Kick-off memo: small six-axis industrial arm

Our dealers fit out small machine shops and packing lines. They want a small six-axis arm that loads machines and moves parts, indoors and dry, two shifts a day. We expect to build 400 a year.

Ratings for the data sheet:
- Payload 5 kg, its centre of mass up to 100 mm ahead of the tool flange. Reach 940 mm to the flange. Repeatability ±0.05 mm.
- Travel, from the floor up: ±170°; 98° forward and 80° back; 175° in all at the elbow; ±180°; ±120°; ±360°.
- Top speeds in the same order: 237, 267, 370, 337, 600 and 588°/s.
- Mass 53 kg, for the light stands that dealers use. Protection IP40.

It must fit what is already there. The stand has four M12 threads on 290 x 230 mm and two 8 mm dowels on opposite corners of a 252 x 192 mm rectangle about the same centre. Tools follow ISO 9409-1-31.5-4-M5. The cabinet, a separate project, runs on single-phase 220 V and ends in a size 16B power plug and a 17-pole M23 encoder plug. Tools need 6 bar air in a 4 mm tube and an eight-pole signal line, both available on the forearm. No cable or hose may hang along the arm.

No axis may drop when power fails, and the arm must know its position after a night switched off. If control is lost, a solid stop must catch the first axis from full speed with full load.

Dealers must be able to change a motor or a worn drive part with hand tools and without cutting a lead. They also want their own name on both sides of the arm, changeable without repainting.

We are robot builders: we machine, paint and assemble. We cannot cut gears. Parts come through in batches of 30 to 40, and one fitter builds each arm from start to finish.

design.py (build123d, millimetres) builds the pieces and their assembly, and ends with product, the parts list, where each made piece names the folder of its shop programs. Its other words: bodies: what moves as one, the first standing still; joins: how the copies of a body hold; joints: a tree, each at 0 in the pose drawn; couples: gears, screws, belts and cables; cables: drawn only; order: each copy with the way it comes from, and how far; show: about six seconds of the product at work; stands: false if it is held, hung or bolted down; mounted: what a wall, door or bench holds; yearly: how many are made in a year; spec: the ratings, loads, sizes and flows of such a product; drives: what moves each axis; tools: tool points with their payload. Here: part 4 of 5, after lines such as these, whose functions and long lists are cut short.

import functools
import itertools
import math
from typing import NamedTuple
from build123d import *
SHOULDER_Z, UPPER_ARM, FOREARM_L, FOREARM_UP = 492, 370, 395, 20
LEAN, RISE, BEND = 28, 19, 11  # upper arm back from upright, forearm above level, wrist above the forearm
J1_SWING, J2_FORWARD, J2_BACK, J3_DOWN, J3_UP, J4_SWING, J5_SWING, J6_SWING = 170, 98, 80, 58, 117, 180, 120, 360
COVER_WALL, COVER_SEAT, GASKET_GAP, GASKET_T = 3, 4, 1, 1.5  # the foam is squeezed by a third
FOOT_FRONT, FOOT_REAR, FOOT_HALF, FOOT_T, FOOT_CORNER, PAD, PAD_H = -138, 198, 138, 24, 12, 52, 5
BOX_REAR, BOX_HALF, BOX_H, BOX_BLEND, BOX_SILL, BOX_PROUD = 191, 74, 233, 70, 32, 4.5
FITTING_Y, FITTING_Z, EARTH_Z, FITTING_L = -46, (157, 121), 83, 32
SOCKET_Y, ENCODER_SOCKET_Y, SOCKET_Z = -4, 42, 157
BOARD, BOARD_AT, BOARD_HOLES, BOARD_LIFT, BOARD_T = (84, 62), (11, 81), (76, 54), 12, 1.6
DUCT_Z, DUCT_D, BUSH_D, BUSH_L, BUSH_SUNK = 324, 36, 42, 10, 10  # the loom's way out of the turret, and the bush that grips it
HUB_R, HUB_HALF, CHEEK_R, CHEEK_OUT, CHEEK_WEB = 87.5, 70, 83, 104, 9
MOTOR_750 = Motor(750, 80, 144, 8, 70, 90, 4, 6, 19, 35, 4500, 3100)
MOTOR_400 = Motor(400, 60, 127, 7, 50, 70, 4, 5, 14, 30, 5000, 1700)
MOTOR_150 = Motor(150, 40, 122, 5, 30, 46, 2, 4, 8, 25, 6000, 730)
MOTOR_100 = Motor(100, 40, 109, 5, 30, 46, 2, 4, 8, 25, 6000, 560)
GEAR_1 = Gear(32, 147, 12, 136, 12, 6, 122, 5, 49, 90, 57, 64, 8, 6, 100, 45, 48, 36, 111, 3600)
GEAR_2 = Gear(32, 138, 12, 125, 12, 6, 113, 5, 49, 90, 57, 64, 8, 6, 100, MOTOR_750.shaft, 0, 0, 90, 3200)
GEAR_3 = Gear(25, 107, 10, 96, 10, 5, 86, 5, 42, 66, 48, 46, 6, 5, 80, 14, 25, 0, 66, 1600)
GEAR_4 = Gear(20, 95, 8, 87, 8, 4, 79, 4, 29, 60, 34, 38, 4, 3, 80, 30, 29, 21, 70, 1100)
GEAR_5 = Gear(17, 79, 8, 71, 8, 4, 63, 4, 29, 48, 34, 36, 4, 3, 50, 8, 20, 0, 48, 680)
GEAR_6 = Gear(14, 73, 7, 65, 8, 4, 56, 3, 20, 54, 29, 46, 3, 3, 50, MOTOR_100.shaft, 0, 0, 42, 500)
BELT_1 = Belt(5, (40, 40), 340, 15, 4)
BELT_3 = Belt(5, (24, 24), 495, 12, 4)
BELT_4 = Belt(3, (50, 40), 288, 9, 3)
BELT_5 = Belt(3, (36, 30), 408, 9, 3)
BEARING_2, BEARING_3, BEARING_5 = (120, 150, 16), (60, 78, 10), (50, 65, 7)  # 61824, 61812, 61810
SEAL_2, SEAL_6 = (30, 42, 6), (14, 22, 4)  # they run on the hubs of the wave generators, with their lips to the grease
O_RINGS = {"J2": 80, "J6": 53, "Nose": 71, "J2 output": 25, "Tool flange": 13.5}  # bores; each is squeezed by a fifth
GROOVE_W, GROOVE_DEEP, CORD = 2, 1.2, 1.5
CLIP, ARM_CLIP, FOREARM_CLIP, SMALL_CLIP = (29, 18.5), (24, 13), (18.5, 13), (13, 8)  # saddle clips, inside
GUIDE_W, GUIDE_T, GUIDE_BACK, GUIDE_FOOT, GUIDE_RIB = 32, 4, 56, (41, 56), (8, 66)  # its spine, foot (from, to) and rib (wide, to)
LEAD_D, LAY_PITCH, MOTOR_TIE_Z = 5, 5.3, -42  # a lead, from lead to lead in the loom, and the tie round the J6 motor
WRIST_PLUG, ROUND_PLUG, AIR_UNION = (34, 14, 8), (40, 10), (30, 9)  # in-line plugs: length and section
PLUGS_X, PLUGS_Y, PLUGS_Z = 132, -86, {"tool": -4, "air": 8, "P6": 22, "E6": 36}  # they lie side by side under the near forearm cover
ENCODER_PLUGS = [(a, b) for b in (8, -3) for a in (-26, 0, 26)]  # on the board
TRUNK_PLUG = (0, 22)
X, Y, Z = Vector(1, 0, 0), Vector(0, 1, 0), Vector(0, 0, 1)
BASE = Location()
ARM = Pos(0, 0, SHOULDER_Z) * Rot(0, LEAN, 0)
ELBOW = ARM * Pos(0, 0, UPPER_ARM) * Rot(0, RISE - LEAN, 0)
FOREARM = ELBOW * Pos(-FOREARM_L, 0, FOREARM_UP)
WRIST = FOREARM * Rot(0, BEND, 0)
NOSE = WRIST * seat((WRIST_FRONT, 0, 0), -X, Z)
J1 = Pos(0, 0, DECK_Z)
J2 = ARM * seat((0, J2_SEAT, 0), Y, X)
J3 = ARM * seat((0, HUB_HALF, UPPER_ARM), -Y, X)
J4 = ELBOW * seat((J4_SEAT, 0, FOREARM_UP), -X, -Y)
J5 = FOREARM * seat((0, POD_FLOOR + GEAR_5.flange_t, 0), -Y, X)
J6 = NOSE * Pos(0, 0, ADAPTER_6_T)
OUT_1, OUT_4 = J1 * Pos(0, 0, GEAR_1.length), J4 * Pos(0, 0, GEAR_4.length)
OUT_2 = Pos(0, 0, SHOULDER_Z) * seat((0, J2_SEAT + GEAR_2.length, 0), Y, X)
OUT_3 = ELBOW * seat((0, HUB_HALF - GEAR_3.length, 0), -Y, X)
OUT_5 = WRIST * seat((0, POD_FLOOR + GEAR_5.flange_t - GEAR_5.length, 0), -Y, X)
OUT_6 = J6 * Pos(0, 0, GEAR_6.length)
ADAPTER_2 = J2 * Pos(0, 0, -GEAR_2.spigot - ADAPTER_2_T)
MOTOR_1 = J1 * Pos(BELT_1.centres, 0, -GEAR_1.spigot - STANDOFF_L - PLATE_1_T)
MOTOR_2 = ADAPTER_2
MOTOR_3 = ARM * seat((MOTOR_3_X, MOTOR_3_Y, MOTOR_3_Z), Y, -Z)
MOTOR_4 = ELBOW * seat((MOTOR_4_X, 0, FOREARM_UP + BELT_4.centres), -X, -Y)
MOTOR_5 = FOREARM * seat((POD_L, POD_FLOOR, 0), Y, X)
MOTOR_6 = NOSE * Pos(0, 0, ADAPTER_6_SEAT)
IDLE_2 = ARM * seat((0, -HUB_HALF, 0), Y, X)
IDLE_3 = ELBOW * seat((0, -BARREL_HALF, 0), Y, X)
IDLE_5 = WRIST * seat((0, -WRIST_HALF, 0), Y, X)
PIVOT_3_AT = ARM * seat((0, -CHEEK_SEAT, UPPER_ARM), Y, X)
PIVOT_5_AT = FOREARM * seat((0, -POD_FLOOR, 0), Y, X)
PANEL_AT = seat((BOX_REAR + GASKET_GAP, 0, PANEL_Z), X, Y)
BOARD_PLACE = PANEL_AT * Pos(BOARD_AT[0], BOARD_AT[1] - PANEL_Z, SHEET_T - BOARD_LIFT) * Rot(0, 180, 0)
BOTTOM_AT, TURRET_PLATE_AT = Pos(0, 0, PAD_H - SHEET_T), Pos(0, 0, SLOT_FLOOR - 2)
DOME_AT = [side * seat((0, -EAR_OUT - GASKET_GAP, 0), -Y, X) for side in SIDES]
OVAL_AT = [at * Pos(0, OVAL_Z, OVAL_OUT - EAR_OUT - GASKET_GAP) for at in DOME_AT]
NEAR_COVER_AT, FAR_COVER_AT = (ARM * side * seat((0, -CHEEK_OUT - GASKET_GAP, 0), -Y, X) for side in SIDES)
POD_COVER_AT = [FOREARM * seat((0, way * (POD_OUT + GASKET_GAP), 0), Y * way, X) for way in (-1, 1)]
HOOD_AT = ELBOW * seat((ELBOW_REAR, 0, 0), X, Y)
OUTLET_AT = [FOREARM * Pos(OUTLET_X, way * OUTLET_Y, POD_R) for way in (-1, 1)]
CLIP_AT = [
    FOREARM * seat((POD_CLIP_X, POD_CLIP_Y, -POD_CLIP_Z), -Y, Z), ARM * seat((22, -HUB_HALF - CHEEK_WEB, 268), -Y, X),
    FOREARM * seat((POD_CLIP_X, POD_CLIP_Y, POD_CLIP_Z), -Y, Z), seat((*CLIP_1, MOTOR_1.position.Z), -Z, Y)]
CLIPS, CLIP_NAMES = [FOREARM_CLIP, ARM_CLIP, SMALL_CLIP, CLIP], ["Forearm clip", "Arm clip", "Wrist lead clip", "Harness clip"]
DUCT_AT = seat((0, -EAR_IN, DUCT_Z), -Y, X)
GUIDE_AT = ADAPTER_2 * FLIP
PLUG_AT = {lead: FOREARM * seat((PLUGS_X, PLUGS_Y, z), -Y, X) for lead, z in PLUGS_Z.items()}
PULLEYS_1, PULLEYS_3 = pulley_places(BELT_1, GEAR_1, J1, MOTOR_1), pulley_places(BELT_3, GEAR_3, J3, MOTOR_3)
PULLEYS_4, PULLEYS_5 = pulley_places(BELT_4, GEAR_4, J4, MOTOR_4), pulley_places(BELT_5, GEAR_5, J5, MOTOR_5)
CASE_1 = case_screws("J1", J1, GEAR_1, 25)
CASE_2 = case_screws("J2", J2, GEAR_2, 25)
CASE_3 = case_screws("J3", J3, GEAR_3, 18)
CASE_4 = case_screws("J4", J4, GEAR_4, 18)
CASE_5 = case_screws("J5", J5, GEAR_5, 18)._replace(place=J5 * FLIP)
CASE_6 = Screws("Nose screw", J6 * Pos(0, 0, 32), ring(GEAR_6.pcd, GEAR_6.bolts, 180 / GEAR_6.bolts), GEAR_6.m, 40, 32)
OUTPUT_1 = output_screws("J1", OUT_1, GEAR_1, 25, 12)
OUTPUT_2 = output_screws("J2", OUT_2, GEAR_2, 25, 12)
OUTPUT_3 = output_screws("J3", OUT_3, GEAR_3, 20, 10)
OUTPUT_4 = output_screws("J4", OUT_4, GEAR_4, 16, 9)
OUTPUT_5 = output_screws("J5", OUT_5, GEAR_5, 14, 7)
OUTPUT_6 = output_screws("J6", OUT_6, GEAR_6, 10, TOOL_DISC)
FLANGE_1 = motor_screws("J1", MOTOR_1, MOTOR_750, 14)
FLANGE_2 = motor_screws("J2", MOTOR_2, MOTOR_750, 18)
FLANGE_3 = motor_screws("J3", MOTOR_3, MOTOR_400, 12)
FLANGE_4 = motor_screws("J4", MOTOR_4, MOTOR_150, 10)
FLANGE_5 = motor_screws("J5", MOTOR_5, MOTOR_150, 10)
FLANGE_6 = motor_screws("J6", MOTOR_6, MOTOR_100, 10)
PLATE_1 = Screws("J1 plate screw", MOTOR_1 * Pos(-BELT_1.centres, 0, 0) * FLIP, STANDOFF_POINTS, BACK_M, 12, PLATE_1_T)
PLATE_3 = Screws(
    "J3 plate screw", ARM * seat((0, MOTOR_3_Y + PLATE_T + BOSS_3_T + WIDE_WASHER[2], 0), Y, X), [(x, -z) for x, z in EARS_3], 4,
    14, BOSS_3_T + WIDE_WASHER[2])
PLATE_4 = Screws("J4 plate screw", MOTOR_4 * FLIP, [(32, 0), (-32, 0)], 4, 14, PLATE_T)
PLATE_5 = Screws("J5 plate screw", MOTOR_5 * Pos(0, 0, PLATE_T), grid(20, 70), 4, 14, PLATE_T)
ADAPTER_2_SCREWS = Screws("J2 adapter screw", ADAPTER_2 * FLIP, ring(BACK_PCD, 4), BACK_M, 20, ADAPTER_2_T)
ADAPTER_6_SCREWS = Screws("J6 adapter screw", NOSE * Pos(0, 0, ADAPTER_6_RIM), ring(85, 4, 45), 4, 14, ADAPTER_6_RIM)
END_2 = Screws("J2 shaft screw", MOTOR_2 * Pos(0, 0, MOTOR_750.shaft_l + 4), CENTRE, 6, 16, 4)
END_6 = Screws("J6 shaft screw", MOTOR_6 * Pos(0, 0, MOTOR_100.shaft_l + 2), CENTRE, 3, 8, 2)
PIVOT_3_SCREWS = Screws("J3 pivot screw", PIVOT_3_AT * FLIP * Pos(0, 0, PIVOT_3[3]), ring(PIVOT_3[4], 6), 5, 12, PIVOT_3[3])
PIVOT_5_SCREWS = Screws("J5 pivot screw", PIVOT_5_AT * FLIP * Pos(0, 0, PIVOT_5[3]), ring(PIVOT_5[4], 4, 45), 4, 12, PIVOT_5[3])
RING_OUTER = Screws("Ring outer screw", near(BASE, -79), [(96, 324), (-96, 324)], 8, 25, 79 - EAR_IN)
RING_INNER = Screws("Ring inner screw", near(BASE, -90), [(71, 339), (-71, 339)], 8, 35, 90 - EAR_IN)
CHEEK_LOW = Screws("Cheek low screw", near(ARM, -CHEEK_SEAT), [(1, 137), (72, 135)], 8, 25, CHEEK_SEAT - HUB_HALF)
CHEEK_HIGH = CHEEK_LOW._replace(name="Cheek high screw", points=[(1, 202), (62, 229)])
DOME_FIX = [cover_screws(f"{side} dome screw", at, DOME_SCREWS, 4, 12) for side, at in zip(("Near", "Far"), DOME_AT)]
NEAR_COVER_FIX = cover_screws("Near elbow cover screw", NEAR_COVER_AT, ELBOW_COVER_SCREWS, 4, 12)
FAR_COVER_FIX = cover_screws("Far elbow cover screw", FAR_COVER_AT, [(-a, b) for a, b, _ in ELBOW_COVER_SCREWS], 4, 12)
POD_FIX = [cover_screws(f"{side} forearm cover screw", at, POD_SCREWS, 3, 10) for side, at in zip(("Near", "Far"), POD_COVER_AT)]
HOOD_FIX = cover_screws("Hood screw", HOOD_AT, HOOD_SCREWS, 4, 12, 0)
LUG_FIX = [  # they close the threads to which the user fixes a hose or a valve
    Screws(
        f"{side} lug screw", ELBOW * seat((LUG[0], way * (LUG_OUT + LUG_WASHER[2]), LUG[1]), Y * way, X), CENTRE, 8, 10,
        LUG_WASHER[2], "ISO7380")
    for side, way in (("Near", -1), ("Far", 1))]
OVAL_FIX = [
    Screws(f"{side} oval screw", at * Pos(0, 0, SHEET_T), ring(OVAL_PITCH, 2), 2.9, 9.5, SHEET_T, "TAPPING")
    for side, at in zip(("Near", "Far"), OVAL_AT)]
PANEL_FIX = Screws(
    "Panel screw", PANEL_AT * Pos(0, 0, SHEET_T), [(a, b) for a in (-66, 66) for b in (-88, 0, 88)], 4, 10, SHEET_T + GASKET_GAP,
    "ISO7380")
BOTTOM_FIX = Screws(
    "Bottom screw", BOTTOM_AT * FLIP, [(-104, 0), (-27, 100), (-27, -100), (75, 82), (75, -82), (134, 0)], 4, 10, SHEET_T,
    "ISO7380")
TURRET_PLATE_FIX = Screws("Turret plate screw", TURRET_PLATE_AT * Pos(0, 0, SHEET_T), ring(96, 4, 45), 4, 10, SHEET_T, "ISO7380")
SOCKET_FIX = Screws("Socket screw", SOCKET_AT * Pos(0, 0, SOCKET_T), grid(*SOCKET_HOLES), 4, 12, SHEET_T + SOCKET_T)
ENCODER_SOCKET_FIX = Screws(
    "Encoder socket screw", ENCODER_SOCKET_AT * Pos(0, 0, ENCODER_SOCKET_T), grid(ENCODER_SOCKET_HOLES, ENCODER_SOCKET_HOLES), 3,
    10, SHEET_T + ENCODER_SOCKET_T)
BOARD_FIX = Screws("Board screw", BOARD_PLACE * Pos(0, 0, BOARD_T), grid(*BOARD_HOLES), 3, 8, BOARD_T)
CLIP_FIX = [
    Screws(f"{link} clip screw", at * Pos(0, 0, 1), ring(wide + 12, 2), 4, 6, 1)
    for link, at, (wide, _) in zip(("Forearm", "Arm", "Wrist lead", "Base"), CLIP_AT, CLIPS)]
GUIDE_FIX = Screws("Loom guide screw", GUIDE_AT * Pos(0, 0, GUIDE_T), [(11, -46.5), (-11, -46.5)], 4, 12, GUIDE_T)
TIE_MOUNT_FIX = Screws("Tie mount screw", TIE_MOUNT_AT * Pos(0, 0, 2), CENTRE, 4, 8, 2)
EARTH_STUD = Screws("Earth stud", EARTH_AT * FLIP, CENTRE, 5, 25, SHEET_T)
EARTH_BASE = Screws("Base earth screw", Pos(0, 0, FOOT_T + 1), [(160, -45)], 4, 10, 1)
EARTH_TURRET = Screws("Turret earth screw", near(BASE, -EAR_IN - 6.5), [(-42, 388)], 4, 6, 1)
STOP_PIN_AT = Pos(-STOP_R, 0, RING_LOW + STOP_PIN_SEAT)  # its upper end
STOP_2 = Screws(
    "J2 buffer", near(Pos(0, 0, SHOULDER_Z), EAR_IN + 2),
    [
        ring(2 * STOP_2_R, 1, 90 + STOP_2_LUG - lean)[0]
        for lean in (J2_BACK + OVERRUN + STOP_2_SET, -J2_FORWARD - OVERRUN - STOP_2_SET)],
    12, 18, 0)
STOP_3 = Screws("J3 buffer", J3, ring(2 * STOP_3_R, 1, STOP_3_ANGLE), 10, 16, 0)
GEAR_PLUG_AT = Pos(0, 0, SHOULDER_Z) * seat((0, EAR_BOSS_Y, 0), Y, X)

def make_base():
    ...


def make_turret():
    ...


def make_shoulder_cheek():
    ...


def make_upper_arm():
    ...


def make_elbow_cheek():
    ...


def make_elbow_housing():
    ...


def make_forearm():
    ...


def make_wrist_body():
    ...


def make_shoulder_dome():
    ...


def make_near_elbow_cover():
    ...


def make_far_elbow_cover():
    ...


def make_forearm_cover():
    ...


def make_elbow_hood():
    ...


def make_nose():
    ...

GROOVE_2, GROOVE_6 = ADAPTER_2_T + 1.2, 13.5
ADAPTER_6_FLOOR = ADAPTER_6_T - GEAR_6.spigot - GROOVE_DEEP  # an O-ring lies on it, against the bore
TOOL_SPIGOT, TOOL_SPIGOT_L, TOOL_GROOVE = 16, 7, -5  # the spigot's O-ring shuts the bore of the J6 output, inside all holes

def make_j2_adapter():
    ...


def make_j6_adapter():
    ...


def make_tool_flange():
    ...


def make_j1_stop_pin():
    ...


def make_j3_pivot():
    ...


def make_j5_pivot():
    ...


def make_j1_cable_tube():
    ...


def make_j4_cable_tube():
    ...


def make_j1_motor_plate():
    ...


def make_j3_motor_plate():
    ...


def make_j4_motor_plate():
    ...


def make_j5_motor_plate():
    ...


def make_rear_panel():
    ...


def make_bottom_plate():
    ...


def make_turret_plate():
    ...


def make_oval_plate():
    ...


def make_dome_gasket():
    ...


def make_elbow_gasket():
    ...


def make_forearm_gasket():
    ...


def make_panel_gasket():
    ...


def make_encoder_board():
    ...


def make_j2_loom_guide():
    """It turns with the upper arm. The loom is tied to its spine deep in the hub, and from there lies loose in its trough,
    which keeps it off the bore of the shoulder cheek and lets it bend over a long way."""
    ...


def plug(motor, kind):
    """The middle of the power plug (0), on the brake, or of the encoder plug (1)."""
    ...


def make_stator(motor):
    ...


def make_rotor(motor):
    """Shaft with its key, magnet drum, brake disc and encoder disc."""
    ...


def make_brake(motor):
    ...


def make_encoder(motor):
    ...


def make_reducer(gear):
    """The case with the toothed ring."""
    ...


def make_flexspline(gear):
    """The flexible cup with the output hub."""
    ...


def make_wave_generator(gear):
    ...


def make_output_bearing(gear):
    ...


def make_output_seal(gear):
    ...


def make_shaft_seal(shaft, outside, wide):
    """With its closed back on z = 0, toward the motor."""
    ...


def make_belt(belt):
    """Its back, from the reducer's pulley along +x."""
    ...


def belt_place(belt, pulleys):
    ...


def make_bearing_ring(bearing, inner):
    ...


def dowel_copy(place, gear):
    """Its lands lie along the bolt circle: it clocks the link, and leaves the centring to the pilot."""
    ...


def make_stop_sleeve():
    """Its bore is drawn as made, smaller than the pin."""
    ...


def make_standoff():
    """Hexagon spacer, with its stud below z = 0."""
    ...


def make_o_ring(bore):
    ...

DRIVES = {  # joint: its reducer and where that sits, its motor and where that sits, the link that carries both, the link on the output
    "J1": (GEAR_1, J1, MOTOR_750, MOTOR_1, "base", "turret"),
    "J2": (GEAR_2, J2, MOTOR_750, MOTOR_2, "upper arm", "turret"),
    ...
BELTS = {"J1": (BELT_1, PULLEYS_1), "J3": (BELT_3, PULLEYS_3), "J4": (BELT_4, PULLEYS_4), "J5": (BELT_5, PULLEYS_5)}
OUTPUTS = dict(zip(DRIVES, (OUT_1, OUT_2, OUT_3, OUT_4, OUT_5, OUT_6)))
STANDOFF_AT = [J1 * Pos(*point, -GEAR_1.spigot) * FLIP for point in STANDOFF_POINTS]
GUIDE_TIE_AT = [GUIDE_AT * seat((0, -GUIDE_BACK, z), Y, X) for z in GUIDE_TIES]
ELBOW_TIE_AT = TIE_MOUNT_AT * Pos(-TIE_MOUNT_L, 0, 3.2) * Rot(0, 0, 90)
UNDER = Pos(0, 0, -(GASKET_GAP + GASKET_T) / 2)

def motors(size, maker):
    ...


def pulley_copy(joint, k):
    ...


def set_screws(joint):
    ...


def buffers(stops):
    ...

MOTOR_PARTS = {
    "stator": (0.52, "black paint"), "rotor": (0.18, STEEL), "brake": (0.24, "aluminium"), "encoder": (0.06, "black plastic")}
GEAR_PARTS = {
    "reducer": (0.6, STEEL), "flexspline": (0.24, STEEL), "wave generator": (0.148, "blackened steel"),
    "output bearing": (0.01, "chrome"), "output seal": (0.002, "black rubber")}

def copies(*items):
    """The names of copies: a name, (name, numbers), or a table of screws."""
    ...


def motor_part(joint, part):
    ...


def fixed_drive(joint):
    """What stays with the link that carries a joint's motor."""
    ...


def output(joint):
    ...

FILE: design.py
def all_bodies():
    bodies = {
        "base": copies("Base"),
        "turret": copies(
            "Turret", "Shoulder cheek", "Turret plate", "J1 cable tube", "J2 idle inner ring", *output("J1"), *output("J2"),
            OUTPUT_1, OUTPUT_2, RING_OUTER, RING_INNER, TURRET_PLATE_FIX, STOP_2, "Earth terminal-2", EARTH_TURRET,
            *DOME_FIX, *OVAL_FIX, *[(name, (1, 2)) for name in ("Shoulder dome", "Oval plate", "Dome gasket", "Locating sleeve")],
            "J2 screw plug", "J2 plug ring", "J2 output O-ring", "J1 stop pin", "J1 buffer", "Turret bush", ("Dome seal", (1, 2))),
        "upper arm": copies(
            "Upper arm", "Elbow cheek", "Near elbow cover", "Far elbow cover", "J2 idle bearing", "J3 idle inner ring",
            "J3 pivot", *fixed_drive("J2"), *fixed_drive("J3"), CASE_2, CASE_3, FLANGE_2, FLANGE_3, ADAPTER_2_SCREWS, PLATE_3,
            ("J3 plate washer", (1, 2, 3)), PIVOT_3_SCREWS, CHEEK_LOW, CHEEK_HIGH, NEAR_COVER_FIX, FAR_COVER_FIX, STOP_3,
            ("Elbow gasket", (1, 2)), ("Locating sleeve", (3, 4)), "J2 loom guide", GUIDE_FIX, ("J2 loom tie", (1, 2)),
            *CLIP_PARTS[1]),
        "elbow": copies(
            "Elbow housing", "Elbow hood", "J3 idle bearing", *output("J3"), *fixed_drive("J4"), OUTPUT_3, CASE_4, FLANGE_4,
            PLATE_4, HOOD_FIX, *LUG_FIX, ("Lug washer", (1, 2)), "Hood seal", "Tie mount", TIE_MOUNT_FIX, "Elbow loom tie"),
        "forearm": copies(
            "Forearm", "J4 cable tube", "Blanking plug", "J5 pivot", "J5 idle inner ring", "Forearm air coupling",
            "Forearm tool socket", *output("J4"), *fixed_drive("J5"), OUTPUT_4, CASE_5, FLANGE_5, PLATE_5, PIVOT_5_SCREWS,
            *POD_FIX, ("Forearm cover", (1, 2)), ("Forearm gasket", (1, 2)), "Loom bush", *PLUG_NAMES, *CLIP_PARTS[0], *CLIP_PARTS[2]),
        "wrist": copies(
            "Wrist body", "Nose", "Nose O-ring", "J5 idle bearing", *output("J5"), *fixed_drive("J6"), OUTPUT_5, CASE_6, FLANGE_6,
            ADAPTER_6_SCREWS, "J6 lead tie"),
        "flange": copies("Tool flange", "Tool flange O-ring", *output("J6"), OUTPUT_6)}
    for joint in DRIVES:
        if joint in BELTS:
            bodies[f"{joint} input"] = copies(f"{joint} wave generator", f"{joint} reducer pulley", f"{joint} set screw-1")
            bodies[f"{joint} rotor"] = copies(motor_part(joint, "rotor"), f"{joint} motor pulley", f"{joint} set screw-2")
        else:
            bodies[f"{joint} rotor"] = copies(motor_part(joint, "rotor"), f"{joint} wave generator", f"{joint} shaft screw")
    return bodies


def all_joins():
    links = ("Turret", "Turret", "Elbow housing", "Forearm", "Wrist body", "Tool flange")
    pressed = [(f"{joint} dowel", link) for joint, link in zip(DRIVES, links)] + [
        (f"{joint} shaft seal", f"{joint} adapter") for joint in ("J2", "J6")]
    pressed += [("J2 idle bearing", "Upper arm"), ("J3 idle bearing", "Elbow housing"), ("J5 idle bearing", "Wrist body")]
    pressed += [(f"Board standoff-{k}", "Rear panel") for k in range(1, 5)] + [
        ("Blanking plug", "Forearm"), ("Loom bush", "Forearm"), ("Turret bush", "Turret"), ("J1 stop pin", "Turret"),
        ("J1 buffer", "J1 stop pin")]
    tied = [
        ("J2 loom tie-1", "J2 loom guide"), ("J2 loom tie-2", "J2 loom guide"), ("Elbow loom tie", "Tie mount"),
        ("J6 lead tie", motor_part("J6", "stator"))]
    glued = [("Hood seal", "Elbow hood"), *[(f"Dome seal-{k}", f"Shoulder dome-{k}") for k in (1, 2)]]
    return [[*copies(*pair), how] for how, pairs in (("press", pressed), ("tie", tied), ("glue", glued)) for pair in pairs]


def hinge(name, on, moves, place, way=1, **more):
    return {
        "name": name, "type": "hinge", "on": on, "moves": moves, "at": list(place.position),
        "axis": list(place.z_axis.direction * way), **more}


def all_joints():
    square = RISE - LEAN  # how far the forearm stands from square to the upper arm
    joints = [
        hinge("J1", "base", "turret", J1, range=[-J1_SWING, J1_SWING]),
        hinge("J2", "turret", "upper arm", J2, range=[-J2_FORWARD - LEAN, J2_BACK - LEAN]),
        hinge("J3", "upper arm", "elbow", J3, -1, range=[-J3_DOWN - square, J3_UP - square]),
        hinge("J4", "elbow", "forearm", J4, range=[-J4_SWING, J4_SWING]),
        hinge("J5", "forearm", "wrist", J5, -1, range=[-J5_SWING - BEND, J5_SWING - BEND]),
        hinge("J6", "wrist", "flange", J6, range=[-J6_SWING, J6_SWING])]
    for joint, (_, gear_at, _, motor_at, carrier, _) in DRIVES.items():
        way = -1 if joint in ("J3", "J5") else 1
        joints += [hinge(
            f"{joint} input", carrier, f"{joint} input", gear_at,
            way)] * (joint in BELTS) + [hinge(f"{joint} rotor", carrier, f"{joint} rotor", motor_at)]
    return joints


def all_couples():
    couples = []
    for joint, (gear, *_) in DRIVES.items():
        ratio = gear.ratio if joint == "J2" else -gear.ratio  # the case of J2 turns with the arm
        couples.append({
            "follows": f"{joint} {'input' if joint in BELTS else 'rotor'}", "drive": joint, "ratio": ratio,
            "between": copies(f"{joint} wave generator", f"{joint} flexspline"), "unit": True})
        if joint in BELTS:
            couples.append({
                "follows": f"{joint} rotor", "drive": f"{joint} input",
                "between": copies(f"{joint} motor pulley", f"{joint} reducer pulley"), "belt": f"{joint} belt-1"})
    return couples


# ---- Order of assembly
def put(place, way, travel, *items):
    """The items come from along place's z, or against it."""
    return {
        "put": [name for item in items for name in ([item] if item[0][0] == "@" else copies(item))],
        "from": list(place.z_axis.direction * way), "travel": travel}


def drive_in(screws, travel=300):
    return put(screws.place, 1, travel, screws)


def first(*items):
    return {"put": copies(*items)}


def aside(name, *steps):
    return {"group": name, "steps": list(steps)}


def motor_unit(joint):
    return [motor_part(joint, part) for part in MOTOR_PARTS]


def gear_unit(joint):
    return [f"{joint} {part}" for part in GEAR_PARTS]


def pulley_steps(joint, k):
    place = BELTS[joint][1][k]
    return [
        put(place, (-1, 1)[k], 60, f"{joint} {('reducer', 'motor')[k]} pulley"),
        put(place * Rot(0, 90, 0), 1, 90, f"{joint} set screw-{k + 1}")]


def dowel_step(joint):
    """The dowel is pressed into the bare link, with an anvil behind it."""
    return put(OUTPUTS[joint], -1, 60, f"{joint} dowel")


def belted_gear(joint, way):
    """A reducer with its pulley is built aside, and goes into its pilot."""
    return [
        aside(f"{joint} gear", first(*gear_unit(joint)), *pulley_steps(joint, 0)),
        put(DRIVES[joint][1], way, 250, f"@{joint} gear")]


def belted_motor(joint, flange, plate, way):
    """A motor with its plate and pulley is built aside. The belt lies on the reducer's pulley, and the motor's pulley slides into it; at J5 the belt goes on after the motor."""
    at = DRIVES[joint][3]
    belt = {"put": copies(f"{joint} belt"), "in_place": "wound"}
    motor = put(at, way, 260, f"@{joint} motor")
    washers = [put(plate.place, 1, 60, ("J3 plate washer", (1, 2, 3)))] * (joint == "J3")
    return [
        aside(
            f"{joint} motor", first(*motor_unit(joint)), put(at, 1, 60, f"{joint} motor plate"), drive_in(flange, 170),
            *pulley_steps(joint, 1)),
        *([belt, motor] if way < 0 else [motor, belt]), *washers, drive_in(plate)]


def stretched_on(name):
    return {"put": copies(name), "in_place": "opened"}


def tied_on(name):
    return {"put": copies(name), "in_place": "tied"}


def adapter_steps(joint, flange, *before_motor):
    at = DRIVES[joint][3]
    return [
        first(f"{joint} adapter"), put(at, -1, 40, f"{joint} shaft seal"), *before_motor, put(at, -1, 60, *motor_unit(joint)),
        drive_in(flange, 170)]


def cover_steps(place, gasket_name, cover, screws):
    return [put(place, 1, 60, gasket_name), put(place, 1, 60, cover), drive_in(screws, 60)]


def bearing_step(joint, place):
    return put(place, -1, 100, f"{joint} idle bearing", f"{joint} idle inner ring")


def all_steps():
    return [
        first("Base"), *[{"put": copies(item), "path": [[0, 0, 45], [80, 0, 0]]} for item in ("Earth terminal-1", EARTH_BASE)],
        *belted_gear("J1", 1), drive_in(CASE_1), put(J1, -1, 300, ("J1 standoff", range(1, 5))),
        *belted_motor("J1", FLANGE_1, PLATE_1, -1), put(J1, 1, 150, "J1 cable tube"),
        aside(
            "turret", first("Turret"), dowel_step("J1"), dowel_step("J2"), put(J1, -1, 60, "J1 stop pin"),
            put(J1, -1, 40, "J1 buffer"), drive_in(STOP_2), put(J2, -1, 20, "J2 output O-ring"),
            put(RING_OUTER.place, 1, 40, ("Locating sleeve", (1, 2)))),
        put(J1, 1, 60, "@turret"), drive_in(OUTPUT_1),
        put(J1, 1, 30, "Turret plate"), drive_in(TURRET_PLATE_FIX),
        aside(
            "upper arm", first("Upper arm"), put(CHEEK_LOW.place, 1, 40, ("Locating sleeve", (3, 4))),
            aside(
                "J2 drive",
                *adapter_steps(
                    "J2", FLANGE_2, stretched_on("J2 O-ring"), put(J2, 1, 60, *gear_unit("J2")), drive_in(ADAPTER_2_SCREWS, 40)),
                drive_in(END_2, 80)),
            put(J2, 1, 250, "@J2 drive"), drive_in(CASE_2, 100), put(GUIDE_AT, 1, 130, "J2 loom guide"), drive_in(GUIDE_FIX, 130),
            bearing_step("J2", IDLE_2), *belted_gear("J3", 1), drive_in(CASE_3), drive_in(STOP_3),
            *belted_motor("J3", FLANGE_3, PLATE_3, -1)),
        put(J2, -1, 260, "@upper arm"), drive_in(OUTPUT_2, 60), put(GEAR_PLUG_AT, 1, 30, "J2 plug ring"),
        put(GEAR_PLUG_AT, 1, 30, "J2 screw plug"),
        put(J2, -1, 100, "Shoulder cheek"), drive_in(RING_OUTER, 80), drive_in(RING_INNER, 80),
        aside(
            "elbow", first("Elbow housing"), dowel_step("J3"), put(J4, 1, 130, "Tie mount"), drive_in(TIE_MOUNT_FIX, 100),
            *[put(screw.place, 1, 40, f"Lug washer-{k}") for k, screw in enumerate(LUG_FIX, 1)],
            *[drive_in(screw, 40) for screw in LUG_FIX], bearing_step("J3", IDLE_3), *belted_gear("J4", 1), drive_in(CASE_4, 80),
            *belted_motor("J4", FLANGE_4, PLATE_4, -1)),
        put(J3, 1, 200, "@elbow"), drive_in(OUTPUT_3), put(J3, 1, 60, "Elbow cheek"), drive_in(CHEEK_LOW, 80),
        drive_in(CHEEK_HIGH, 80), put(J3, 1, 80, "J3 pivot"), drive_in(PIVOT_3_SCREWS, 60),
        put(J4, 1, 100, "J4 cable tube"), aside("forearm", first("Forearm"), dowel_step("J4")), put(J4, 1, 40, "@forearm"),
        drive_in(OUTPUT_4, 340), put(J4, 1, 340, "Loom bush"),
        put(J4, 1, 200, "Blanking plug"), put(OUTLET_AT[0], 1, 40, "Forearm air coupling", "Forearm tool socket"),
        aside("wrist", first("Wrist body"), dowel_step("J5"), bearing_step("J5", IDLE_5)), put(J6, 1, 160, "@wrist"),
        *belted_gear("J5", -1), drive_in(CASE_5, 60), drive_in(OUTPUT_5, 160), put(J5, 1, 80, "J5 pivot"),
        drive_in(PIVOT_5_SCREWS, 60), *belted_motor("J5", FLANGE_5, PLATE_5, 1),
        aside("J6 motor", *adapter_steps("J6", FLANGE_6, stretched_on("Nose O-ring")), tied_on("J6 lead tie")),
        put(J6, 1, 150, "@J6 motor"),
        drive_in(ADAPTER_6_SCREWS, 60), put(J6, 1, 20, "J6 O-ring"), put(J6, 1, 40, *gear_unit("J6")), drive_in(END_6, 60),
        aside("flange", first("Tool flange"), dowel_step("J6"), stretched_on("Tool flange O-ring")),
        put(J6, 1, 30, "@flange"), drive_in(OUTPUT_6, 30), put(J6, 1, 80, "Nose"), drive_in(CASE_6, 70), *CLIP_STEPS,
        {"put": copies("Turret bush"), "path": [[0, -40, 0], [0, 0, 70], [0, -60, 0]]},
        *[tied_on(tie) for tie in ("J2 loom tie-1", "J2 loom tie-2", "Elbow loom tie")], put(PLUG_AT["P6"], 1, 50, *PLUG_NAMES),
        put(EARTH_TURRET.place, 1, 50, "Earth terminal-2"), drive_in(EARTH_TURRET, 50),
        aside(
            "panel", first("Rear panel"), put(PANEL_AT, 1, 30, ("Board standoff", range(1, 5))),
            put(PANEL_AT, 1, 40, "Socket", "Encoder socket"), drive_in(SOCKET_FIX, 40), drive_in(ENCODER_SOCKET_FIX, 40),
            put(PANEL_AT, -1, 40, ("Socket nut", range(1, 5)), ("Encoder socket nut", range(1, 5))),
            put(PANEL_AT, 1, 40, "Air coupling-1", "Tool socket-1"),
            put(PANEL_AT, -1, 40, ("Fitting nut", (1, 2))), drive_in(EARTH_STUD, 50), put(PANEL_AT, 1, 50, "Earth washer"),
            put(PANEL_AT, 1, 50, "Earth nut-1"), put(PANEL_AT, 1, 50, "Earth nut-2"), put(PANEL_AT, -1, 40, "Encoder board"),
            drive_in(BOARD_FIX, 40)),
        put(PANEL_AT, 1, 30, "Panel gasket"), put(PANEL_AT, 1, 30, ("Panel shim", range(1, 7))), put(PANEL_AT, 1, 60, "@panel"),
        drive_in(PANEL_FIX, 60), put(BASE, -1, 30, "Bottom plate"), drive_in(BOTTOM_FIX, 30),
        *[
            step for k in (0, 1)
            for step in (
                aside(f"dome {k + 1}", first(f"Shoulder dome-{k + 1}"), put(BASE, -1, 20, f"Dome seal-{k + 1}")),
                *cover_steps(DOME_AT[k], f"Dome gasket-{k + 1}", f"@dome {k + 1}", DOME_FIX[k]),
                put(OVAL_AT[k], 1, 20, f"Oval plate-{k + 1}"), drive_in(OVAL_FIX[k], 30),
                *cover_steps(POD_COVER_AT[k], f"Forearm gasket-{k + 1}", f"Forearm cover-{k + 1}", POD_FIX[k]))],
        *cover_steps(NEAR_COVER_AT, "Elbow gasket-1", "Near elbow cover", NEAR_COVER_FIX),
        *cover_steps(FAR_COVER_AT, "Elbow gasket-2", "Far elbow cover", FAR_COVER_FIX),
        aside("hood", first("Elbow hood"), put(HOOD_AT, -1, 60, "Hood seal")), put(HOOD_AT, 1, 80, "@hood"), drive_in(HOOD_FIX, 80)]


CLIP_PARTS = [[clip, f"{clip} liner", screws] for clip, screws in zip(CLIP_NAMES, CLIP_FIX)]
CLIP_STEPS = [step for at, (*clip, screws) in zip(CLIP_AT, CLIP_PARTS) for step in (put(at, 1, 50, *clip), drive_in(screws, 50))]
PLUG_NAMES = ["Wrist plug", "Wrist encoder plug", "Tool plug", "Air union"]

# ---- Harness
FRAMES = {"base": BASE, "turret": BASE, "upper arm": ARM, "elbow": ELBOW, "forearm": FOREARM, "wrist": WRIST}
LAY = {  # where each lead lies in the loom: across and up; P power and brake, E encoder
    "P3": (-2, -0.5), "E3": (-2, 0.5), "P5": (-1, -0.5), "tool": (-1, 0.5), "E5": (0, -0.5), "air": (0, 0.5), "P6": (1, -0.5),
    "E6": (1, 0.5), "P4": (2, -0.5), "E4": (2, 0.5), "P2": (1.6, 1.5), "E2": (0.5, 1.5), "earth": (-1.5, 1.2)}
# Through J2 the loom lies in two layers only, and the leads of the J2 motor roll round to its side.
FLAT_LAY = {lead: (across - 0.5, up) for lead, (across, up) in LAY.items()} | {"P2": (2.5, -0.5), "E2": (2.5, 0.5)}
ROLL_ROUND = {"P2": [(3.4, 1.3)], "E2": [(2.1, 1.9)]}
FAN_LAY = {lead: (z / LAY_PITCH, 0) for lead, z in PLUGS_Z.items()} | {"P5": (-1, -2), "E5": (1, -2)}
POWER_PINS = {"P1": (12, 24), "P2": (-12, -24), "P3": (-12, 0), "P4": (12, 0), "P5": (-4, 0), "P6": (4, 0), "earth": (-12, -36)}
PLUG_L = {"P6": WRIST_PLUG[0], "E6": ROUND_PLUG[0], "tool": ROUND_PLUG[0], "air": AIR_UNION[0]}


def grip(body, place, *point):
    """Where a clip, bush or tie holds the loom, in its link."""
    return (FRAMES[body].inverse() * place * Pos(*point)).position


BASE_GRIP, TURRET_GRIP = grip("base", CLIP_AT[3], 0, 0, 6.6), grip("turret", DUCT_AT, 0, 0, -BUSH_SUNK - BUSH_L / 2)
INNER_GRIP, OUTER_GRIP = (grip("upper arm", at, 0, 0, GUIDE_T + LAY_PITCH) for at in GUIDE_TIE_AT)
ARM_GRIP, ELBOW_GRIP = grip("upper arm", CLIP_AT[1], LAY_PITCH / 2, 0, ARM_CLIP[1] / 2), grip("elbow", ELBOW_TIE_AT, 0, 0, 9.7)
FOREARM_GRIP, POD_GRIP = (grip("forearm", CLIP_AT[k], 0, 0, CLIPS[k][1] / 2) for k in (0, 2))
WRIST_GRIP = grip("wrist", MOTOR_6, -(MOTOR_100.frame + LEAD_D) / 2, 0, MOTOR_TIE_Z)

# Stations: body, point, heading, and the loom's wide direction there
PANEL_SLACK = [  # it lets the panel come 100 mm out
    ("base", (117, -46, 95), (-3, -5, -3), (-2, 2, 1)), ("base", (86, -60, 70), (-9, -2, -2), (-5, 4, 5)),
    ("base", (56, -74, 90), (-1, -1, 3), Y), ("base", (61, -70, 133), (-1, 2, 7), (-1, 4, 1))]
UP_THE_ARM = [("upper arm", (35, -75, 159), (1, -3, 5), (-3, 0, 1)), ("upper arm", (36, -91, 211), (0, -1, 4), -X)]

# Runs, link by link: the body, the control points of the loom's curve, and those of its wide direction.
# Each moving run is gripped at both ends and free between them, so that no plug feels a joint's turn.
# J1 twists 500 mm from the clip in the base to the turret's bush: 340 degrees a metre at its limit.
J1_LOOP = [(
    "base",
    [BASE_GRIP, BASE_GRIP - X * 22, (-29, -86, 160), (-67, -86, 116), (-76, -39, 80), (-42, 10, 85), (-4, 13, 132), (0, 0, 158),
     (0, 0, 175)], [Y * 10, (-7, 6, 3), (-17, 14, -1), (6, 4, -12), X * 10])]
TO_BUSH = [("turret", [(0, 0, 280), (0, 0, 306), (0, -23, 327), TURRET_GRIP + Y * 13, TURRET_GRIP], [X])]
# J2 bends one open bow of 260 mm, from the bush up through the ring and the dome into the trough. As drawn no lead
# bends tighter than 37, and over the arm's whole lean they keep 7 diameters or more.
J2_LOOP = [
    ("turret", [TURRET_GRIP, TURRET_GRIP - Y * 24, (26, -109, 338), (42, -111, 376), (29, -123, 417), (-13, -114, 440), (-26, -75, 455)],
     [X * 10, (22, 6, -7), (13, 2, 10), (21, 6, 3), (10, 2, -8)]),
    ("upper arm", [OUTER_GRIP - Y * 12, OUTER_GRIP], [X * 10])]
ROUND_MOTOR_2 = [(
    "upper arm",
    [INNER_GRIP, INNER_GRIP + Y * 19, (-28, 19, -46), (-73, 7, -47), (-77, -12, 39), (-32, -17, 57), (-9, -23, 66), (6, -25, 82),
     (12, -28, 93)], [X * 10, (1, 12, 1), (3, 12, -7), (-8, 10, -5), (-14, 14, 0), (-9, 4, 0)])]
# J3 twists 240 mm from the clip in the cheek to the tie in the elbow: 360 degrees a metre, each way from the middle of its range.
J3_LOOP = [
    ("upper arm", [ARM_GRIP, ARM_GRIP + Z * 19, (34, -105, 306), (28, -115, 341), (17, -97, 372)], [X * -10, (-12, -6, -2)]),
    ("elbow", [(11, -66, 8), (13, -56, 12), (5, -24, 29), ELBOW_GRIP + (10, 0, 17), ELBOW_GRIP], [(-2, -5, 13), (-10, -12, -3), Y * -10])]
# J4 twists 570 mm from that tie, once round the barrel and loose through tube and bush, to the forearm's clip: 320 degrees a metre.
J4_LOOP = [(
    "elbow",
    [ELBOW_GRIP, ELBOW_GRIP - (21, 0, 37), (-6, -45, -88), (61, -51, -25), (28, -23, 39), (-30, -4, 34), (-47, -2, 24),
     (-66, 0, FOREARM_UP), (-76, 0, FOREARM_UP)], [-Y])]
UNDER_MOTOR_5 = [(
    "forearm", [(241, 0, 0), (225, 0, 0), (197, -8, -12), (180, -38, -32), (140, -60, -29), FOREARM_GRIP + X * 11, FOREARM_GRIP],
    [Y * -10, (11, -13, -3), (1, -1, -12), Z * -10])]
TO_PLUGS = [(
    "forearm",
    [FOREARM_GRIP, FOREARM_GRIP - X * 14, (57, -58, -46), (31, -81, -14), (62, -96, 13), (91, PLUGS_Y, 0),
     (PLUGS_X - ROUND_PLUG[0] / 2, PLUGS_Y, 0)], [Z * -10, (-11, -15, -9), (-13, 5, 13), Z * 10])]
# J5 twists 335 mm from the clip above that one to the tie round the J6 motor: 360 degrees a metre.
J5_LOOP = [
    ("forearm", [POD_GRIP, POD_GRIP - X * 26, (65, -91, 45), (8, -93, 39), (-9, -59, 7)], [Z * 10, (5, 4, 16), (3, -10, 2)]),
    ("wrist", [(13, -36, -6), (22, -8, -22), (0, 19, -39), (-42, 22, -37), WRIST_GRIP + X * 19, WRIST_GRIP], [(7, 3, 20), Y * -10])]

CURLS = {  # a lead's own way after its last grip: how far it runs straight on, the control points, and how far it runs straight in
    "P2": (16, [(31, 21, -57), (76, 22, -29), (73, -20, 1)], 30), "E2": (17, [(55, 15, -53), (79, 0, 9), (47, -55, 24)], 27),
    "P4": (34, [(-80, -71, -13), (-40, -45, 59), (-36, -31, 76)], 22),
    "E4": (30, [(-78, -70, -9), (-44, -31, 72), (-7, -30, 68)], 24),
    "P5": (12, [(165, -80, -25)], 23), "E5": (17, [(132, -84, -1)], 22),
    "P6": (12, [(-105, 20, -29), (-118, 34, 6), (-89, 14, 34)], 21), "E6": (12, [(-108, -21, -31), (-118, -35, 18), (-71, 4, 39)], 24),
    "P6 clip": (45, [(183, -25, 35), (124, -58, 29)], 12), "E6 clip": (36, [(181, -30, 37), (124, -57, 36)], 13),
    "air": (22, [(187, -60, 13), (190, -32, 14)], 14), "tool": (31, [(195, -42, 2), (191, -30, 5)], 32),
    "earth": (12, [(-6, -86, 343), (-9, -89, 376)], 12)}
SPURS = {  # the leads of J1 and the base hang in slack loops from the panel
    "P1": [("base", (120, 52, 150), (-6, 2, -7)), ("base", (132, 52, 94), (6, -3, -4)), ("base", (143, 25, 80), (-3, -9, -2))],
    "E1": [("base", (117, 58, 76), (-8, 2, -3)), ("base", (101, 58, 40), (3, -2, -7)), ("base", (152, 17, 36), (-1, -12, 3))],
    "trunk": [("base", (150, 31, 130), (0, -2, -5))], "panel earth": [("base", (163, -17, 102), (2, 1, -12))],
    "base earth": [("base", (134, -61, 63), (-3, 2, -1)), ("base", (127, -34, 51), (6, 5, -2))]}
INTO_PLUG = {"1": -X, "2": -Z, "3": -X, "4": -Z, "5": Z, "6": -Z}  # by axis, in the motor's frame
WAY_TURN, NUDGE = 28, 0.001


def way_point(body, place, point, heading):
    start, ahead = ((place * Pos(p)).position for p in (Vector(point), Vector(point) + Vector(heading).normalized()))
    return [body, list(start), list(ahead - start)]


def through(body, point, heading):
    return way_point(body, FRAMES[body], point, heading)


def in_loom(middle, heading, wide, across, up):
    above = Vector(heading).cross(Vector(wide)).normalized()
    return Vector(middle) + (above.cross(Vector(heading)).normalized() * across + above * up) * LAY_PITCH


def laid(stations, place):
    """One lead's way past stations of the loom."""
    return [through(body, in_loom(point, heading, wide, *place), heading) for body, point, heading, wide in stations]


def spline(points, t):
    """The point at t, from 0 to 1, on the B-spline that these control points guide."""
    degree = min(3, len(points) - 1)
    spans = len(points) - degree
    first = min(int(t * spans), spans - 1)
    knots = [min(max(k - degree, 0), spans) / spans for k in range(first, first + 2 * degree + 1)]
    row = points[first:first + degree + 1]
    for level in range(1, degree + 1):
        shares = [(t - knots[k + level]) / (knots[k + degree + 1] - knots[k + level]) for k in range(len(row) - 1)]
        row = [[a + (b - a) * share for a, b in zip(p, q)] for p, q, share in zip(row, row[1:], shares)]
    return row[0]


def traced(curve, bodies, turn=WAY_TURN):
    """Way points along a curve, one each time that it has turned so many degrees, each on the body of the nearest control point."""
    steps = 8 * (len(bodies) - 3)
    headings = [(curve(k / steps + NUDGE) - curve(k / steps - NUDGE)).normalized() for k in range(steps + 1)]
    turns = [0, *itertools.accumulate(a.get_angle(b) for a, b in zip(headings, headings[1:]))]
    count = math.ceil(turns[-1] / turn)
    kept = [min(range(steps + 1), key=lambda k: abs(turns[k] - turns[-1] * n / count)) for n in range(count + 1)]
    return [[bodies[round(k / steps * (len(bodies) - 1))], list(curve(k / steps)), list(headings[k])] for k in kept]


def swept(run, *places, turn=WAY_TURN):
    """One lead's way along a run. Its place in the loom goes smoothly from the first given to the last."""
    points = [list((FRAMES[body] * Pos(point)).position) for body, corners, _ in run for point in corners]
    wides = [list((Rot(*FRAMES[body].orientation) * Pos(wide)).position) for body, _, directions in run for wide in directions]

    def curve(t):
        eased, heading = t * t * (3 - 2 * t), Vector(spline(points, t + NUDGE)) - Vector(spline(points, t - NUDGE))
        return in_loom(spline(points, t), heading, spline(wides, eased), *spline(places, eased))
    return traced(curve, [body for body, corners, _ in run for _ in corners], turn)


def curled(name, start, end):
    """A single lead's way on from one way point to another."""
    (on, corners, into), body = CURLS[name], end[0]
    points = [
        start[1], list(Vector(start[1]) + Vector(start[2]) * on), *(list((FRAMES[body] * Pos(p)).position) for p in corners),
        list(Vector(end[1]) - Vector(end[2]) * into), end[1]]
    return traced(lambda t: Vector(spline(points, t)), [body] * len(points))[1:]


def spur(name):
    return [through(*station) for station in SPURS.get(name, ())]


def from_panel(lead):
    """Power leads start at the power socket, encoder leads at the board's plugs, air and tool lines at their fittings."""
    if lead in POWER_PINS:
        y, z = POWER_PINS[lead]
        return through("base", (BOX_REAR - 11, SOCKET_Y + y, SOCKET_Z + z), -X)
    if lead in ("air", "tool"):
        return through("base", (BOX_REAR - 7, FITTING_Y, FITTING_Z[lead == "tool"]), -X)
    a, b = ENCODER_PLUGS[int(lead[1]) - 1]
    return through("base", (BOX_REAR - 9, BOARD_AT[0] - a, BOARD_AT[1] + b), -X)


def to_its_end(lead, way):
    """The way, carried on to the motor's plug or to the fitting on the forearm."""
    if lead in ("air", "tool"):
        end = way_point("forearm", OUTLET_AT[lead == "tool"], (0, 0, -10), Z)
    else:
        (_, _, motor, place, body, _), heading = DRIVES[f"J{lead[1]}"], INTO_PLUG[lead[1]]
        end = way_point(body, place, plug(motor, "PE".index(lead[0])) - heading * abs(heading.dot(Vector(3.5, 5.5, 7))), heading)
    return way + (curled(lead, way[-1], end) if lead in CURLS else [*spur(lead), end])


def through_j1(lead):
    lay = LAY[lead]
    return laid(PANEL_SLACK, lay) + swept(J1_LOOP, lay) + swept(TO_BUSH, lay, *ROLL_ROUND.get(lead, ()), FLAT_LAY[lead])

def lengths_of(lead):
    """A lead's way from the panel. Those that go on from an in-line plug in the forearm have a second length."""
    axis, way = int(lead[1]) if lead[0] in "PE" else 6, [from_panel(lead)]
    if axis >= 2:
        lay, flat = LAY[lead], FLAT_LAY[lead]
        way += through_j1(lead) + swept(J2_LOOP, flat, turn=WAY_TURN / 2)[1:] + laid([("upper arm", INNER_GRIP, Y, X)], flat)
    if axis >= 3:
        way += swept(ROUND_MOTOR_2, flat, lay)[1:]
    if axis >= 4:
        way += laid(UP_THE_ARM, lay) + swept(J3_LOOP, lay)
    if axis >= 5:
        way += swept(J4_LOOP, lay)[1:] + swept(UNDER_MOTOR_5, lay) + swept(TO_PLUGS, lay, FAN_LAY[lead])[1:]
    if lead not in PLUG_AT:
        return [to_its_end(lead, way)]
    way[-1], start = (way_point("forearm", PLUG_AT[lead], X * side * PLUG_L[lead] / 2, X) for side in (-1, 1))
    onward = [start]
    if lead in ("P6", "E6"):
        loop = swept(J5_LOOP, (LAY[lead][1], 0))
        onward += curled(f"{lead} clip", start, loop[0]) + loop[1:]
    return [way, to_its_end(lead, onward)]


# Supply, all from the cabinet, whose two-channel stop circuit cuts the amplifiers and lets the brakes close.
# The amplifiers limit each motor's current and trip on overload.
#   motors   six servo amplifiers, 220 V, by the rectangular socket (16 A a contact): J1, J2 4.5 A (13.5 peak) on leads P1, P2
#            (4 x 0.75 mm2); J3 2.8 A (8.4) on P3 (4 x 0.5); J4, J5 1.6 A (4.8) and J6 1.1 A (3.3) on P4 to P6 (4 x 0.3)
#   brakes   24 V DC, 2.2 A in all, one output of each amplifier, on a further pair in P1 to P6
#   encoders 5 V DC, 0.6 A in all, and RS-485 to each amplifier: round M23 socket, trunk cable, encoder board (fuse 1.1 A),
#            leads E1 to E6 (3 x 2 x 0.14)
#   backup   3.6 V lithium cell on the encoder board, 0.2 mA in all, on a pair in E1 to E6; a resistor and diodes guard it.
#            It is changed with the panel drawn out on its slack, while the board's lamp shows that 5 V keeps the counts
#   tool     24 V DC 2 A and six signals from the panel's M12 socket to that on the forearm; air at 6 bar from coupling to coupling
#   earth    rectangular socket to the stud on the panel, and from there to base and turret; a core in P1 to P6 earths each motor
#            and, through bare seats, the link that carries it
#   screens  P1 to P6 are screened, from the socket's screen frame to each motor's frame. E1 to E6 are screened, from each
#            encoder's case to pin 7 of its header. The board joins these to the trunk's screen, which ends on the shell of the
#            M23 socket, and through its four plated holes and the pressed-in standoffs to the earthed panel
# No plug carries both a motor's and an encoder's lead: in the forearm P6 has the wrist plug (three phases, earth, screen and brake)
# and E6 its own screened plug. The leads are torsion cables with thin ETFE cores, and their plugs pass the tubes one by one.
# For a new J4 belt all six leads are parted under the near forearm cover (two at the J5 motor, four in line), freed from
# the clip and drawn back; for a new J1 belt, those on the panel. The forearm's tool socket is screwed in with its short pigtail.
def all_cables():
    cables = []
    for lead in [f"{kind}{axis}" for axis in range(1, 7) for kind in "PE"] + ["air", "tool"]:
        finish = {"P": "orange rubber", "E": "green rubber", "a": "blue plastic", "t": "black rubber"}[lead[0]]
        cables += [{"d": {"P1": 6, "P2": 6, "air": 4}.get(lead, LEAD_D), "finish": finish, "through": way} for way in lengths_of(lead)]
    board_plug = (BOX_REAR - 9, BOARD_AT[0] - TRUNK_PLUG[0], BOARD_AT[1] + TRUNK_PLUG[1])
    trunk = [through("base", (BOX_REAR - 11, ENCODER_SOCKET_Y, SOCKET_Z), -X), *spur("trunk"), through("base", board_plug, X)]
    stud_head, to_turret = (BOX_REAR - 4, FITTING_Y, EARTH_Z), through_j1("earth")
    terminal = way_point("turret", EARTH_TURRET.place * Pos(*EARTH_TURRET.points[0]), (3.5, 0, 2.5), -X)
    earths = [
        [from_panel("earth"), *spur("panel earth"), through("base", stud_head, X)],
        [through("base", stud_head, -X), *spur("base earth"), through("base", (*EARTH_BASE.points[0], FOOT_T + 5), -Z)],
        [through("base", stud_head, -X), *to_turret, *curled("earth", to_turret[-1], terminal)]]
    return cables + [
        {"d": 6, "finish": "grey rubber", "through": trunk},
        *({"d": 3, "finish": "yellow plastic", "through": way} for way in earths)]


if __name__ == "__main__":
    assembly = Compound(children=[
        BASE * make_base(),  # Base-1
        BASE * make_turret(),  # Turret-1
        BASE * make_shoulder_cheek(),  # Shoulder cheek-1
        ARM * make_upper_arm(),  # Upper arm-1
        ARM * make_elbow_cheek(),  # Elbow cheek-1
        ELBOW * make_elbow_housing(),  # Elbow housing-1
        FOREARM * make_forearm(),  # Forearm-1
        WRIST * make_wrist_body(),  # Wrist body-1
        NOSE * make_nose(),  # Nose-1
        OUT_6 * make_tool_flange(),  # Tool flange-1
        *[at * piece for piece in [make_shoulder_dome()] for at in DOME_AT],  # Shoulder dome
        *[at * make_oval_plate() for at in OVAL_AT],  # Oval plate
        NEAR_COVER_AT * make_near_elbow_cover(),  # Near elbow cover-1
        FAR_COVER_AT * make_far_elbow_cover(),  # Far elbow cover-1
        *[at * piece for piece in [make_forearm_cover()] for at in POD_COVER_AT],  # Forearm cover
        HOOD_AT * make_elbow_hood(),  # Elbow hood-1
        *[at * UNDER * make_dome_gasket() for at in DOME_AT],  # Dome gasket
        *[NEAR_COVER_AT * Pos(0, 0, z) * UNDER * make_elbow_gasket() for z in (0, -2 * CHEEK_OUT - GASKET_GAP)],  # Elbow gasket
        *[at * UNDER * make_forearm_gasket() for at in POD_COVER_AT],  # Forearm gasket
        PANEL_AT * UNDER * make_panel_gasket(),  # Panel gasket-1
        PANEL_AT * make_rear_panel(),  # Rear panel-1
        BOTTOM_AT * make_bottom_plate(),  # Bottom plate-1
        TURRET_PLATE_AT * make_turret_plate(),  # Turret plate-1
        BOARD_PLACE * make_encoder_board(),  # Encoder board-1
        MOTOR_1 * make_j1_motor_plate(),  # J1 motor plate-1
        MOTOR_3 * make_j3_motor_plate(),  # J3 motor plate-1
        MOTOR_4 * make_j4_motor_plate(),  # J4 motor plate-1
        MOTOR_5 * make_j5_motor_plate(),  # J5 motor plate-1
        ADAPTER_2 * make_j2_adapter(),  # J2 adapter-1
        NOSE * make_j6_adapter(),  # J6 adapter-1
        STOP_PIN_AT * make_j1_stop_pin(),  # J1 stop pin-1
        PIVOT_3_AT * make_j3_pivot(),  # J3 pivot-1
        PIVOT_5_AT * make_j5_pivot(),  # J5 pivot-1
        OUT_1 * make_j1_cable_tube(),  # J1 cable tube-1
        OUT_4 * make_j4_cable_tube(),  # J4 cable tube-1
        GUIDE_AT * make_j2_loom_guide(),  # J2 loom guide-1
        *motors(MOTOR_750, make_stator),  # Servo 750 W stator
        *motors(MOTOR_750, make_rotor),  # Servo 750 W rotor
        *motors(MOTOR_750, make_brake),  # Servo 750 W brake
        *motors(MOTOR_750, make_encoder),  # Servo 750 W encoder
        *motors(MOTOR_400, make_stator),  # Servo 400 W stator
        *motors(MOTOR_400, make_rotor),  # Servo 400 W rotor
        *motors(MOTOR_400, make_brake),  # Servo 400 W brake
        *motors(MOTOR_400, make_encoder),  # Servo 400 W encoder
        *motors(MOTOR_150, make_stator),  # Servo 150 W stator
        *motors(MOTOR_150, make_rotor),  # Servo 150 W rotor
        *motors(MOTOR_150, make_brake),  # Servo 150 W brake
        *motors(MOTOR_150, make_encoder),  # Servo 150 W encoder
        *motors(MOTOR_100, make_stator),  # Servo 100 W stator
        *motors(MOTOR_100, make_rotor),  # Servo 100 W rotor
        *motors(MOTOR_100, make_brake),  # Servo 100 W brake
        *motors(MOTOR_100, make_encoder),  # Servo 100 W encoder
        J1 * make_reducer(GEAR_1),  # J1 reducer-1
        OUT_1 * Pos(0, 0, -GEAR_1.length) * make_flexspline(GEAR_1),  # J1 flexspline-1
        J1 * make_wave_generator(GEAR_1),  # J1 wave generator-1
        J1 * make_output_bearing(GEAR_1),  # J1 output bearing-1
        J1 * make_output_seal(GEAR_1),  # J1 output seal-1
        dowel_copy(OUT_1, GEAR_1),  # J1 dowel-1
        *CASE_1.copies(),  # J1 case screw
        *OUTPUT_1.copies(),  # J1 output screw
        *FLANGE_1.copies(),  # J1 motor screw
        pulley_copy("J1", 0),  # J1 reducer pulley-1
        pulley_copy("J1", 1),  # J1 motor pulley-1
        *set_screws("J1"),  # J1 set screw
        belt_place(BELT_1, PULLEYS_1) * make_belt(BELT_1),  # J1 belt-1
        *PLATE_1.copies(),  # J1 plate screw
        J2 * make_reducer(GEAR_2),  # J2 reducer-1
        OUT_2 * Pos(0, 0, -GEAR_2.length) * make_flexspline(GEAR_2),  # J2 flexspline-1
        J2 * make_wave_generator(GEAR_2),  # J2 wave generator-1
        J2 * make_output_bearing(GEAR_2),  # J2 output bearing-1
        J2 * make_output_seal(GEAR_2),  # J2 output seal-1
        dowel_copy(OUT_2, GEAR_2),  # J2 dowel-1
        *CASE_2.copies(),  # J2 case screw
        *OUTPUT_2.copies(),  # J2 output screw
        *FLANGE_2.copies(),  # J2 motor screw
        *ADAPTER_2_SCREWS.copies(),  # J2 adapter screw
        *END_2.copies(),  # J2 shaft screw
        IDLE_2 * make_bearing_ring(BEARING_2, False),  # J2 idle bearing-1
        IDLE_2 * make_bearing_ring(BEARING_2, True),  # J2 idle inner ring-1
        J3 * make_reducer(GEAR_3),  # J3 reducer-1
        OUT_3 * Pos(0, 0, -GEAR_3.length) * make_flexspline(GEAR_3),  # J3 flexspline-1
        J3 * make_wave_generator(GEAR_3),  # J3 wave generator-1
        J3 * make_output_bearing(GEAR_3),  # J3 output bearing-1
        J3 * make_output_seal(GEAR_3),  # J3 output seal-1
        dowel_copy(OUT_3, GEAR_3),  # J3 dowel-1
        *CASE_3.copies(),  # J3 case screw
        *OUTPUT_3.copies(),  # J3 output screw
        *FLANGE_3.copies(),  # J3 motor screw
        pulley_copy("J3", 0),  # J3 reducer pulley-1
        pulley_copy("J3", 1),  # J3 motor pulley-1
        *set_screws("J3"),  # J3 set screw
        belt_place(BELT_3, PULLEYS_3) * make_belt(BELT_3),  # J3 belt-1
        *PLATE_3.copies(),  # J3 plate screw
        IDLE_3 * make_bearing_ring(BEARING_3, False),  # J3 idle bearing-1
        IDLE_3 * make_bearing_ring(BEARING_3, True),  # J3 idle inner ring-1
        *PIVOT_3_SCREWS.copies(),  # J3 pivot screw
        J4 * make_reducer(GEAR_4),  # J4 reducer-1
        OUT_4 * Pos(0, 0, -GEAR_4.length) * make_flexspline(GEAR_4),  # J4 flexspline-1
        J4 * make_wave_generator(GEAR_4),  # J4 wave generator-1
        J4 * make_output_bearing(GEAR_4),  # J4 output bearing-1
        J4 * make_output_seal(GEAR_4),  # J4 output seal-1
        dowel_copy(OUT_4, GEAR_4),  # J4 dowel-1
        *CASE_4.copies(),  # J4 case screw
        *OUTPUT_4.copies(),  # J4 output screw
        *FLANGE_4.copies(),  # J4 motor screw
        pulley_copy("J4", 0),  # J4 reducer pulley-1
        pulley_copy("J4", 1),  # J4 motor pulley-1
        *set_screws("J4"),  # J4 set screw
        belt_place(BELT_4, PULLEYS_4) * make_belt(BELT_4),  # J4 belt-1
        *PLATE_4.copies(),  # J4 plate screw
        J5 * make_reducer(GEAR_5),  # J5 reducer-1
        OUT_5 * Pos(0, 0, -GEAR_5.length) * make_flexspline(GEAR_5),  # J5 flexspline-1
        J5 * make_wave_generator(GEAR_5),  # J5 wave generator-1
        J5 * make_output_bearing(GEAR_5),  # J5 output bearing-1
        J5 * make_output_seal(GEAR_5),  # J5 output seal-1
        dowel_copy(OUT_5, GEAR_5),  # J5 dowel-1
        *CASE_5.copies(),  # J5 case screw
        *OUTPUT_5.copies(),  # J5 output screw
        *FLANGE_5.copies(),  # J5 motor screw
        pulley_copy("J5", 0),  # J5 reducer pulley-1
        pulley_copy("J5", 1),  # J5 motor pulley-1
        *set_screws("J5"),  # J5 set screw
        belt_place(BELT_5, PULLEYS_5) * make_belt(BELT_5),  # J5 belt-1
        *PLATE_5.copies(),  # J5 plate screw
        IDLE_5 * make_bearing_ring(BEARING_5, False),  # J5 idle bearing-1
        IDLE_5 * make_bearing_ring(BEARING_5, True),  # J5 idle inner ring-1
        *PIVOT_5_SCREWS.copies(),  # J5 pivot screw
        J6 * make_reducer(GEAR_6),  # J6 reducer-1
        OUT_6 * Pos(0, 0, -GEAR_6.length) * make_flexspline(GEAR_6),  # J6 flexspline-1
        J6 * make_wave_generator(GEAR_6),  # J6 wave generator-1
        J6 * make_output_bearing(GEAR_6),  # J6 output bearing-1
        J6 * make_output_seal(GEAR_6),  # J6 output seal-1
        dowel_copy(OUT_6, GEAR_6),  # J6 dowel-1
        *CASE_6.copies(),  # Nose screw
        *OUTPUT_6.copies(),  # J6 output screw
        *FLANGE_6.copies(),  # J6 motor screw
        *ADAPTER_6_SCREWS.copies(),  # J6 adapter screw
        *END_6.copies(),  # J6 shaft screw
        *[at * make_standoff() for at in STANDOFF_AT],  # J1 standoff
        MOTOR_2 * Pos(0, 0, 3.5) * make_shaft_seal(*SEAL_2),  # J2 shaft seal-1
        MOTOR_6 * Pos(0, 0, 2.5) * make_shaft_seal(*SEAL_6),  # J6 shaft seal-1
        ADAPTER_2 * Pos(0, 0, GROOVE_2 + GROOVE_W / 2) * make_o_ring(O_RINGS["J2"]),  # J2 O-ring-1
        NOSE * Pos(0, 0, GROOVE_6 + GROOVE_W / 2) * make_o_ring(O_RINGS["Nose"]),  # Nose O-ring-1
        NOSE * Pos(0, 0, ADAPTER_6_FLOOR + GROOVE_DEEP / 2) * make_o_ring(O_RINGS["J6"]),  # J6 O-ring-1
        OUT_2 * Pos(0, 0, GROOVE_DEEP / 2) * make_o_ring(O_RINGS["J2 output"]),  # J2 output O-ring-1
        OUT_6 * Pos(0, 0, TOOL_GROOVE + GROOVE_W / 2) * make_o_ring(O_RINGS["Tool flange"]),  # Tool flange O-ring-1
        STOP_PIN_AT * make_stop_sleeve(),  # J1 buffer-1
        *buffers(STOP_2),  # J2 buffer
        *buffers(STOP_3),  # J3 buffer
